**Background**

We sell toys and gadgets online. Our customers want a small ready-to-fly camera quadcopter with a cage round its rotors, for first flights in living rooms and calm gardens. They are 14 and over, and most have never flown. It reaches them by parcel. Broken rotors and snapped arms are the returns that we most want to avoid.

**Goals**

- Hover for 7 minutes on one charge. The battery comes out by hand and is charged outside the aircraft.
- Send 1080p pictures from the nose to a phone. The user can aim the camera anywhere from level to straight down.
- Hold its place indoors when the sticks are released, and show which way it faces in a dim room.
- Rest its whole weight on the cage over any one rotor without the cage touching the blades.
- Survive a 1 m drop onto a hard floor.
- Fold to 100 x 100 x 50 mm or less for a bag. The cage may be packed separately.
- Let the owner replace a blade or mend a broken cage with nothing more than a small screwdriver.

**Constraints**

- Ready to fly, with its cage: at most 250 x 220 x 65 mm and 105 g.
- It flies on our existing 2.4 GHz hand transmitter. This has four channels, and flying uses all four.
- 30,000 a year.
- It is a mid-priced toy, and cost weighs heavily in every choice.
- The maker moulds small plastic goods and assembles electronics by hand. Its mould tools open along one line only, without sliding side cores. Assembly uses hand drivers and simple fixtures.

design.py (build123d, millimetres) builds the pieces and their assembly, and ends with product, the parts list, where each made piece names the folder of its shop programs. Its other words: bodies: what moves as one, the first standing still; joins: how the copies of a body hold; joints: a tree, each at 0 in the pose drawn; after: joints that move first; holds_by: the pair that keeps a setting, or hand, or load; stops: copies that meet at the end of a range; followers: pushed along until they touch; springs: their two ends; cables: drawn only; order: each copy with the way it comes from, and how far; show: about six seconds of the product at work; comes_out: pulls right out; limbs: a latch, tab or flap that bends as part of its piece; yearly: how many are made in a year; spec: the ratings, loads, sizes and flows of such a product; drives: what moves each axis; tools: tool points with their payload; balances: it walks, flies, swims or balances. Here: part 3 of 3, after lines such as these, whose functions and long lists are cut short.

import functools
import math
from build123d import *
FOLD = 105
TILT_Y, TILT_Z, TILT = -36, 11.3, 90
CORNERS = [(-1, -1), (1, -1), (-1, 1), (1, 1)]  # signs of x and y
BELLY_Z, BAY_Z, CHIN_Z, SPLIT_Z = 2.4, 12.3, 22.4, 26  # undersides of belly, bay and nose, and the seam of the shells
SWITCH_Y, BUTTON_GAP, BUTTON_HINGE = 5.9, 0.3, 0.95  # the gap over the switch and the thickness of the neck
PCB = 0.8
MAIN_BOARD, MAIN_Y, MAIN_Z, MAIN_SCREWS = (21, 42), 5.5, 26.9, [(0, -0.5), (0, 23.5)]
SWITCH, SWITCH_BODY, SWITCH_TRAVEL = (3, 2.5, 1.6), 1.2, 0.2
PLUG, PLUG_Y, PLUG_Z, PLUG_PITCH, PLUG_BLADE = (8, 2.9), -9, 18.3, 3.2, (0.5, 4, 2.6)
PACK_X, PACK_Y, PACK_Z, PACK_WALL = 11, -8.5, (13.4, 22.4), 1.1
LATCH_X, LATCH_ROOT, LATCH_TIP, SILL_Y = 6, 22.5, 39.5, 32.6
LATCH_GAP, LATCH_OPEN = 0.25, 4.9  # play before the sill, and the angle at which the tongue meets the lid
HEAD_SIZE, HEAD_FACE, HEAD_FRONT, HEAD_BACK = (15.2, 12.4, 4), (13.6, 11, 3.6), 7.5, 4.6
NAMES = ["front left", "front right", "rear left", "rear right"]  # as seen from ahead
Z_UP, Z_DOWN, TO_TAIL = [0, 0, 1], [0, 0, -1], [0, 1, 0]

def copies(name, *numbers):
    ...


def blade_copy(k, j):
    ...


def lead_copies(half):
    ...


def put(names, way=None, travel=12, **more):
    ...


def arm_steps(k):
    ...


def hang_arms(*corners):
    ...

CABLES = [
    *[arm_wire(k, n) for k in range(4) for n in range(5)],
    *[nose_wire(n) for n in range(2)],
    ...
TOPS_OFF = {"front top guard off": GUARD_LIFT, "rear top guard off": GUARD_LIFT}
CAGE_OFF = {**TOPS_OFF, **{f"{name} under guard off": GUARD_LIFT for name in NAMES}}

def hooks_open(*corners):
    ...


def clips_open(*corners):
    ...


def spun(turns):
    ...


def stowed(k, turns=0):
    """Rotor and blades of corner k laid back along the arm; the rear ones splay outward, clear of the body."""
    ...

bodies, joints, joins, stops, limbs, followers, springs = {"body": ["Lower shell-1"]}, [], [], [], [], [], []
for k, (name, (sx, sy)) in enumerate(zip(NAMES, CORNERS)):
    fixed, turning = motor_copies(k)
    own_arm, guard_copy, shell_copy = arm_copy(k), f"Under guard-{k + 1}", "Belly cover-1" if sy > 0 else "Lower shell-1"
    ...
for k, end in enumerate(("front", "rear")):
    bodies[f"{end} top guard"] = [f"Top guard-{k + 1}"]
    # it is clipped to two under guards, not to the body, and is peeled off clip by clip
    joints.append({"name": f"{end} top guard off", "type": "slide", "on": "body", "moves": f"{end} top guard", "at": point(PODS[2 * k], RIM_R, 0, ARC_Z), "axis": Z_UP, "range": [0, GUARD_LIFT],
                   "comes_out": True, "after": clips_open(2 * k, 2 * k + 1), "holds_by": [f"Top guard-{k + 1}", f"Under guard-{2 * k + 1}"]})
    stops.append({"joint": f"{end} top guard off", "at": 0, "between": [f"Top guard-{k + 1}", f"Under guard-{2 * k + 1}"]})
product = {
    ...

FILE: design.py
    "joins": joins + [
        ["Lamp lens-5", "Nose panel-1", "glue"], ["Lamp lens-6", "Nose panel-1", "glue"],
        ["Camera back-1", "Camera front-1", "glue"], ["Camera module-1", "Camera front-1", "glue"], ["Flow sensor-1", "Belly cover-1", "glue"],
        *[[name, "Main board-1", "solder"] for name in ("Power switch-1", "Barometer-1", "Battery plug-1", *lead_copies("socket"))], ["Foam pad-1", "Main board-1", "glue"],
        # the lid is glued on in a clamping fixture; the cell is held by double-sided tape
        ["Battery lid-1", "Battery tray-1", "glue"], ["Cell-1", "Battery tray-1", "glue"], ["Battery socket-1", "Protection board-1", "solder"]],
    "joints": joints + [
        {"name": "camera tilt", "type": "hinge", "on": "body", "moves": "camera", "at": [0, TILT_Y, TILT_Z], "axis": [1, 0, 0], "range": [0, TILT], "holds_by": ["O-ring-1", "Camera bracket-1"]},
        # the finger bends the top shell's round tab by 0.5, and the tab's post presses the switch; only the switch's own stroke is a joint
        {"name": "switch", "type": "slide", "on": "body", "moves": "plunger", "at": [0, SWITCH_Y, MAIN_Z + PCB + SWITCH_BODY], "axis": Z_DOWN, "range": [0, SWITCH_TRAVEL]},
        {"name": "battery", "type": "slide", "on": "body", "moves": "battery", "at": [0, 12, PLUG_Z], "axis": TO_TAIL, "range": [0, 43], "comes_out": True, "after": {"battery latch": LATCH_OPEN},
         "holds_by": ["Battery tray-1", "Belly cover-1"]}],
    "stops": stops + [{"joint": "camera tilt", "at": 0, "between": ["Camera back-1", "Bracket cap-1"]}, {"joint": "camera tilt", "at": TILT, "between": ["Camera back-1", "Camera bracket-1"]},
                      {"joint": "battery", "at": 0, "between": ["Battery lid-1", "Lower shell-1"]}],
    "limbs": limbs + [
        {"name": "battery latch", "of": "Battery tray-1", "box": [[-LATCH_X - 0.4, LATCH_ROOT, BAY_Z - 1], [LATCH_X + 0.4, LATCH_TIP + 1, PACK_Z[0] + 1.2]], "at": [0, LATCH_ROOT, PACK_Z[0] + PACK_WALL / 2], "axis": [1, 0, 0], "range": [0, LATCH_OPEN]}],
    "followers": followers,
    "springs": springs,
    # estimated with a figure of merit of 0.6: each rotor lifts its 23 g at 9,000 rpm and 1.5 mN m, and 45 g at 12,600 rpm and 3 mN m; winding, switches and wires have 0.42 ohms
    "drives": [{"joint": f"{name} rotor", "by": [f"Motor stator-{k + 1}", f"Motor bell-{k + 1}"], "rated": 0.003, "peak": 0.0046, "speed": 76000} for k, name in enumerate(NAMES)],
    "tools": [{"on": "Camera module-1", "at": [0, TILT_Y - HEAD_FRONT, TILT_Z], "payload_kg": 0}],
    "balances": True,
    "cables": CABLES,
    "order": [
        *[arm_steps(k) for k in range(4)],
        *[{"group": f"{name} detent", "steps": [put(f"Detent slider-{k + 1}"), put(f"Detent spring-{k + 1}", [-CORNERS[k][0], 0, 0])]} for k, name in enumerate(NAMES)],
        # the O-rings are stretched over the trunnions
        {"group": "head", "steps": [put("Camera front-1"), put("Camera module-1", TO_TAIL), put("Camera back-1", TO_TAIL), put(copies("O-ring", 1, 2), in_place="opened")]},
        {"group": "belly", "steps": [put("Belly cover-1"), put("Flow sensor-1", Z_UP), put("Video board-1", Z_UP), put(copies("Pan screw", 11, 12), Z_UP), *hang_arms(2, 3)]},
        {"group": "nose", "steps": [put("Nose panel-1"), put(copies("Lamp lens", 5, 6), TO_TAIL)]},
        {"group": "main board", "steps": [put("Main board-1"), put(["Power switch-1", "Switch plunger-1"], Z_UP), put("Barometer-1", Z_UP), put(lead_copies("socket"), Z_UP), put("Battery plug-1", Z_DOWN), put("Foam pad-1", Z_UP)]},
        {"group": "protection", "steps": [put("Protection board-1"), put("Battery socket-1", [0, -1, 0])]},
        {"group": "battery", "steps": [put("Battery tray-1"), put("Cell-1", Z_UP), put("@protection", Z_UP), put("Battery lid-1", Z_UP)]},
        put("Lower shell-1"), put("Camera bracket-1", Z_DOWN), put(copies("Cover screw", 17, 18), Z_DOWN),
        put("@head", Z_DOWN, 15), put("Bracket cap-1", Z_DOWN), put(copies("Shell screw", 9, 10), Z_DOWN),
        put("@belly", Z_DOWN, 25), put(copies("Shell screw", 5, 6, 7, 8), Z_DOWN), *hang_arms(0, 1),
        put("@nose", Z_UP), put("Nose lamp board-1", Z_UP), put("@main board", Z_UP, 16), put(copies("Pan screw", 9, 10), Z_UP), put(lead_copies("plug"), Z_UP),
        put("Top shell-1", Z_UP), put(copies("Shell screw", 1, 2, 3, 4), Z_DOWN, 30),
        *[put([blade_copy(k, j) for k in range(4)], Z_UP) for j in (0, 1)], put(copies("Blade screw", *range(1, 9)), Z_UP),
        put("@battery", TO_TAIL, 46), put(copies("Under guard", 1, 2, 3, 4), Z_DOWN, 30), put("Top guard-2", Z_UP, 40), put("Top guard-1", Z_UP, 25)],
    "show": [{"light": True, "seconds": 0.3}, {"move": {**spun(3), "camera tilt": TILT}, "seconds": 1.8, "steady": True}, {"move": {**spun(5), "camera tilt": 0}, "seconds": 1.3, "steady": True},
             {"move": {**clips_open(0, 1, 2, 3), **hooks_open(0, 1, 2, 3)}, "seconds": 0.2}, {"move": TOPS_OFF, "seconds": 0.5}, {"move": CAGE_OFF, "seconds": 0.5},
             {"move": {joint: angle for k in range(4) for joint, angle in stowed(k, 5).items()}, "seconds": 0.5},
             *[{"move": {f"{NAMES[k]} fold": FOLD for k in corners}, "seconds": 0.7} for corners in ((2, 3), (0, 1))]],
    # 80 g with its battery, and an estimated 12 g of cage. A hover takes 9.9 W for the drives and 1.7 W for the rest, 3.15 A, so 85% of the cell last 7.3 minutes;
    # 14 W is the mean of brisk flying.
    "spec": {"grams": 92, "size": [226, 196, 56], "volts": 3.7, "watts": 14, "run_hours": 0.115},
}
